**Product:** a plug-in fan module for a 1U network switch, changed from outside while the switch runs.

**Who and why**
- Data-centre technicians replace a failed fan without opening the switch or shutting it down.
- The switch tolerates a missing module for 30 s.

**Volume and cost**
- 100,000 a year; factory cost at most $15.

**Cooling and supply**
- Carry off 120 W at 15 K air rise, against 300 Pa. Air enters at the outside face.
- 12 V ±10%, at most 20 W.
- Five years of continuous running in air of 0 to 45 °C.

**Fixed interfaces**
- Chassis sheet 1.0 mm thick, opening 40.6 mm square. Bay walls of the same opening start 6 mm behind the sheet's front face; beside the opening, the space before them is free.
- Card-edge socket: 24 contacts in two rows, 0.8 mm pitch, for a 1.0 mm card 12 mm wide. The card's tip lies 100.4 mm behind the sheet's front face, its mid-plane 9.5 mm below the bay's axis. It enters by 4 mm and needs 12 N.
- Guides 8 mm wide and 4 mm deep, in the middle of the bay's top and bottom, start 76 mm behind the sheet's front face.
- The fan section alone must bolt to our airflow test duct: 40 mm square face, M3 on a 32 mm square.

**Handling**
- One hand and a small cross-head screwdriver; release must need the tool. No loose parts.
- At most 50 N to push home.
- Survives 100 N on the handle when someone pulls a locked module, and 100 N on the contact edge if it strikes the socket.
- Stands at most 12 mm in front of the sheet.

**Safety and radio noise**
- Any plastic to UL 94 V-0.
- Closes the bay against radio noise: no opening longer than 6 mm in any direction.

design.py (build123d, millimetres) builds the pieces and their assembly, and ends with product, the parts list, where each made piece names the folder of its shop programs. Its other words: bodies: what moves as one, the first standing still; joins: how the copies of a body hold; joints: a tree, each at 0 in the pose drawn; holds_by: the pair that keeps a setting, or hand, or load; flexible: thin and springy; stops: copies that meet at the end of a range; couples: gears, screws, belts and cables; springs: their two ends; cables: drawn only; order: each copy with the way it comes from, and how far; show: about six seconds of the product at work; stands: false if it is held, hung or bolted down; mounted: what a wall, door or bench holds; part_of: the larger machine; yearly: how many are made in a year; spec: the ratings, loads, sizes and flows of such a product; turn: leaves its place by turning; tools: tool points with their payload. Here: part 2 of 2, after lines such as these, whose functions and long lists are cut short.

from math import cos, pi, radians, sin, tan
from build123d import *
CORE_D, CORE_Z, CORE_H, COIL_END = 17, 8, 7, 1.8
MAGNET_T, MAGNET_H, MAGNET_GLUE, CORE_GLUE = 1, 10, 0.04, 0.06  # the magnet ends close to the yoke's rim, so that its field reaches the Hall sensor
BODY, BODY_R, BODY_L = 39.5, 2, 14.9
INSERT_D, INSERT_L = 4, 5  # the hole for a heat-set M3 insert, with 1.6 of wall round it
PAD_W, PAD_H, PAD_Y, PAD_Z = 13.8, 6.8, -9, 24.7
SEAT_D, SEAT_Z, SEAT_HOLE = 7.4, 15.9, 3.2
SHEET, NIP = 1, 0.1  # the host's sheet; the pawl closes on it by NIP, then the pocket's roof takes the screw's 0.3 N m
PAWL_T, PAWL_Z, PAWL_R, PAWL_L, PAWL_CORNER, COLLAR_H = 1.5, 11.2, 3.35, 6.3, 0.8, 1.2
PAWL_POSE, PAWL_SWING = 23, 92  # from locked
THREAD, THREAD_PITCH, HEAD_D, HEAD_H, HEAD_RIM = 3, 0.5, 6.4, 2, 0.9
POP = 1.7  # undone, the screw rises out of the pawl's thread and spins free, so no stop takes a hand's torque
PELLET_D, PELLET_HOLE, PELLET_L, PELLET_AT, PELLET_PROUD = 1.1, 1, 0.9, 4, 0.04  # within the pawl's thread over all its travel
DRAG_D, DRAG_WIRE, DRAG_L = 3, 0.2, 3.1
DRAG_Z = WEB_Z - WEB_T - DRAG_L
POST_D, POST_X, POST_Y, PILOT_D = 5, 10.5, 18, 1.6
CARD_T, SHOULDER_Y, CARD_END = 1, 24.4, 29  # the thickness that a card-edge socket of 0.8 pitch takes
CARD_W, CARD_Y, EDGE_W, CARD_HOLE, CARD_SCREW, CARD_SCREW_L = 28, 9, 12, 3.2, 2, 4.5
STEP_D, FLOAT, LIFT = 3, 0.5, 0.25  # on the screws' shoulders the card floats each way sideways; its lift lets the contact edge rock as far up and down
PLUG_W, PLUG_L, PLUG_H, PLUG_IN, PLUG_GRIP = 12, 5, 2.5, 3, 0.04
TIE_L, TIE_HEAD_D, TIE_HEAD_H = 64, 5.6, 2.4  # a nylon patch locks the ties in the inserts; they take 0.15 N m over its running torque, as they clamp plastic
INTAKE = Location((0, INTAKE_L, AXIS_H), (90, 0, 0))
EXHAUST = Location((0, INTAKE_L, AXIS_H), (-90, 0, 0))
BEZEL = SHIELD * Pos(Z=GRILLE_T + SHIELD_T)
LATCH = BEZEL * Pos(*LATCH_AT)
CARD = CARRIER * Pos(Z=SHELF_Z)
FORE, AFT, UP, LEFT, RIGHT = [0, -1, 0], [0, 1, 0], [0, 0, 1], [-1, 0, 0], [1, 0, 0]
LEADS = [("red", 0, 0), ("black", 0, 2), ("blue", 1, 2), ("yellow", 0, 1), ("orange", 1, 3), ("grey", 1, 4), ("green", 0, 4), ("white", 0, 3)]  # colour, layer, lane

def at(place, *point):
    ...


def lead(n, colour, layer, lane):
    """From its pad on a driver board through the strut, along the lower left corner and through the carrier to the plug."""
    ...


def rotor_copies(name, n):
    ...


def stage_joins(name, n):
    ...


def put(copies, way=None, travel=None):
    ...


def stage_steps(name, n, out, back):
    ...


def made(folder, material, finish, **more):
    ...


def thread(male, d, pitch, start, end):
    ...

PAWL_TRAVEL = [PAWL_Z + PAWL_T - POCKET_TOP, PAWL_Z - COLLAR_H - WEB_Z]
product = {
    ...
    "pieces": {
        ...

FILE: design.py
        "Airflow label": made("airflow_label", "PET", "dark grey plastic"),
        "Middle tape": made("middle_tape", "fabric", "black"),
        "Rear tape": made("rear_tape", "fabric", "black"),
        # the stages work in series: together they give 30 CFM free, and their pressures add up; the windings, for a 12 V supply, reach full speed at 10.8 V
        "Fan motor stator": {"bought": "wound brushless motor stator 17 x 7, 12 V 9 W, for one stage of a fan 40 x 56, 30 CFM 400 Pa", "material": "copper on silicon steel", "finish": "copper", "grams": 8},

        "Magnet": {"bought": f"bonded neodymium magnet ring 19.6 x 17.6 x {MAGNET_H}, 4 poles", "material": "neodymium", "finish": "dark grey", "grams": 3.5},
        "Nose putty": {"bought": "epoxy balancing putty", "material": "epoxy", "finish": "grey plastic", "grams": 0.002},
        "Rim putty": {"bought": "epoxy balancing putty, dense", "material": "epoxy", "finish": "grey plastic", "grams": 0.002},
        "Locking pellet": {"bought": f"thread-locking pellet {PELLET_D} x {PELLET_L}, for M3", "material": "nylon", "finish": "blue plastic", "grams": 0.001},
        "Bearing inner ring": {"bought": "BEARING 683"},
        "Bearing outer ring": {"bought": "BEARING 683"},
        "Retaining ring": {"bought": "slit retaining washer 2.6 x 4.7 x 0.5", "material": "nylon", "finish": "black plastic", "grams": 0.01, "flexible": True},
        "Insert": {"bought": f"INSERT M3x{INSERT_L}"},
        "Tie screw": {"bought": f"pan head screw M3 x {TIE_L}, cross recess, threaded 12, nylon patch on the last 4", "material": "steel", "finish": "zinc steel", "grams": 3.9, **thread(True, THREAD, THREAD_PITCH, 12 - TIE_L, -TIE_L)},
        "Card screw": {"bought": f"thread-forming shoulder screw {CARD_SCREW} x {CARD_SCREW_L}, shoulder {STEP_D} x {CARD_T + LIFT}, wafer head", "material": "steel", "finish": "zinc steel", "grams": 0.3, **thread(True, CARD_SCREW, -0.6, 0, -CARD_SCREW_L)},
        "Lead header": {"bought": "wire-to-board header, 8 poles, 1.5 mm pitch, side entry, 2.5 A", "material": "nylon", "finish": "white plastic", "grams": 0.4},
        "Lead plug": {"bought": "crimp connector housing, 8 poles, 1.5 mm pitch, 2.5 A", "material": "nylon", "finish": "white plastic", "grams": 0.3},
    },
    "bodies": {"frame": ["Intake frame-1"], "intake rotor": rotor_copies("Intake", 1), "exhaust rotor": rotor_copies("Exhaust", 2),
               "screw": ["Captive screw-1", "Locking pellet-1", "Drag spring-1"], "pawl": ["Pawl-1"], "card": ["Edge card-1", "Lead header-1", "Lead plug-1"]},
    "joins": [*stage_joins("Intake", 1), *stage_joins("Exhaust", 2), ["Lead header-1", "Edge card-1", "solder"], ["Locking pellet-1", "Captive screw-1", "press"],
              *([f"Insert-{n}", "Bezel-1", "press"] for n in range(1, 5)),  # knurled, and set with heat
              ["Lead plug-1", "Lead header-1", "press"],  # held by its contacts and a friction lock, and can be unplugged
              # the two long labels and the middle tape stick to both frames
              ["Rating label-1", "Intake frame-1", "glue"], ["Serial label-1", "Intake frame-1", "glue"], ["Airflow label-1", "Bezel-1", "glue"],
              ["Middle tape-1", "Intake frame-1", "glue"], ["Rear tape-1", "Exhaust frame-1", "glue"]],
    "joints": [
        {"name": "intake", "type": "hinge", "on": "frame", "moves": "intake rotor", "at": at(INTAKE, 0, 0, CORE_Z), "axis": FORE},
        {"name": "exhaust", "type": "hinge", "on": "frame", "moves": "exhaust rotor", "at": at(EXHAUST, 0, 0, CORE_Z), "axis": AFT},
        # the screw slides only by unscrewing from the pawl once that lies at the back of its pocket, and then turns without end
        {"name": "screw", "type": "turn-slide", "on": "frame", "moves": "screw", "at": at(LATCH, 0, 0, SEAT_Z), "axis": AFT,
         "range": {"turn": [-360 * s / THREAD_PITCH for s in reversed(PAWL_TRAVEL)], "slide": [-POP, 0]}, "holds_by": ["Captive screw-1", "Bezel-1"]},
        {"name": "pawl", "type": "turn-slide", "on": "frame", "moves": "pawl", "at": at(LATCH, 0, 0, PAWL_Z), "axis": AFT,
         "range": {"turn": [PAWL_POSE - PAWL_SWING, PAWL_POSE], "slide": PAWL_TRAVEL}, "holds_by": ["Locking pellet-1", "Pawl-1"]},
        {"name": "float", "type": "slide", "on": "frame", "moves": "card", "at": at(CARD, 0, POST_Y, CARD_T / 2), "axis": LEFT, "range": [-FLOAT, FLOAT]},
    ],
    # the pawl advances only while a stop keeps it from turning with the screw
    "couples": [{"follows": "pawl.slide", "drive": "screw.turn", "ratio": -THREAD_PITCH / 360, "between": ["Pawl-1", "Captive screw-1"]}],
    "stops": [*({"joint": "pawl.turn", "at": end, "between": ["Pawl-1", "Bezel-1"]} for end in (PAWL_POSE - PAWL_SWING, PAWL_POSE)),
              *({"joint": "float", "at": end, "between": ["Edge card-1", "Card screw-1"]} for end in (-FLOAT, FLOAT))],
    "springs": [{"copy": "Drag spring-1", "from": ["screw", at(LATCH, 0, 0, DRAG_Z)], "to": ["frame", at(LATCH, 0, 0, DRAG_Z + DRAG_L)]}],
    "cables": [lead(n, *row) for n, row in enumerate(LEADS)],
    # frames and impellers are moulded round their tubes and shafts; the leads are soldered on with the stators and crimped into the plug last
    "order": [
        *stage_steps("Intake", 1, FORE, AFT), *stage_steps("Exhaust", 2, AFT, FORE),
        {"group": "latch screw", "steps": [put("Captive screw-1"), put("Locking pellet-1", RIGHT, 4)]},
        {"group": "handle", "steps": [put("Bezel-1"), put("Pawl-1", LEFT, 12), put("Drag spring-1", AFT, 12), put("@latch screw", FORE, 14),
                                      put([f"Insert-{n}" for n in range(1, 5)], AFT, 8), put("Airflow label-1", FORE, 5)]},
        {"group": "edge card", "steps": [put("Edge card-1"), put("Lead header-1", UP, 6)]},
        {"group": "tail", "steps": [put("Carrier-1"), put("@edge card", UP, 8), put(["Card screw-1", "Card screw-2"], UP, 8)]},
        put("@Intake stage"), put("@Exhaust stage", AFT, 10), put("Grille-1", FORE, 10), put("EMI finger frame-1", FORE, 10), put("@handle", FORE, 15), put("@tail", AFT, 10),
        put([f"Tie screw-{n}" for n in range(1, 5)], AFT, 95), {"put": ["Lead plug-1"], "path": [[0, -PLUG_IN - 0.5, 0], [0, 0, 8], [0, 25, 0]]},
        put(["Middle tape-1", "Rear tape-1"], LEFT, 5), put("Serial label-1", LEFT, 5), put("Rating label-1", UP, 5),
    ],
    "show": [
        {"move": {"screw.turn": PAWL_POSE - PAWL_SWING, "pawl.turn": PAWL_POSE - PAWL_SWING}, "seconds": 0.8},
        {"move": {"screw.turn": PAWL_POSE, "pawl.turn": PAWL_POSE}, "seconds": 0.8},
        {"move": {"screw.turn": 360 * (BODY_L - SHEET - PAWL_Z - PAWL_T) / THREAD_PITCH}, "seconds": 1.4},
        {"move": {"intake": 2520, "exhaust": 2160}, "seconds": 4, "steady": True},
    ],
    "part_of": "network switch", "stands": False, "mounted": ["Bezel-1", "Carrier-1"],
    "spec": {
        "volts": 12, "watts": 18, "grams": 129,
        "mates": [["Intake frame-1", "fan 40"]],
        "swap": {"pull": FORE, "grip": "Bezel-1", "release": "pawl", "tools": True, "undo": ["Captive screw-1"]},
        "loads": [{"on": "Bezel-1", "newtons": 100, "way": FORE, "at": at(BEZEL, 0, PAD_Y, PAD_Z)}, {"on": "Edge card-1", "newtons": 100, "way": FORE, "at": at(CARD, 0, CARD_END, CARD_T / 2)},
                  {"on": "Pawl-1", "newtons": 100, "way": AFT, "at": at(LATCH * Rot(Z=PAWL_POSE), 1 - PAWL_L, 0, PAWL_Z + PAWL_T)}],
        "air": {"in": FORE, "watts": 120, "rise": 15},
    },
}
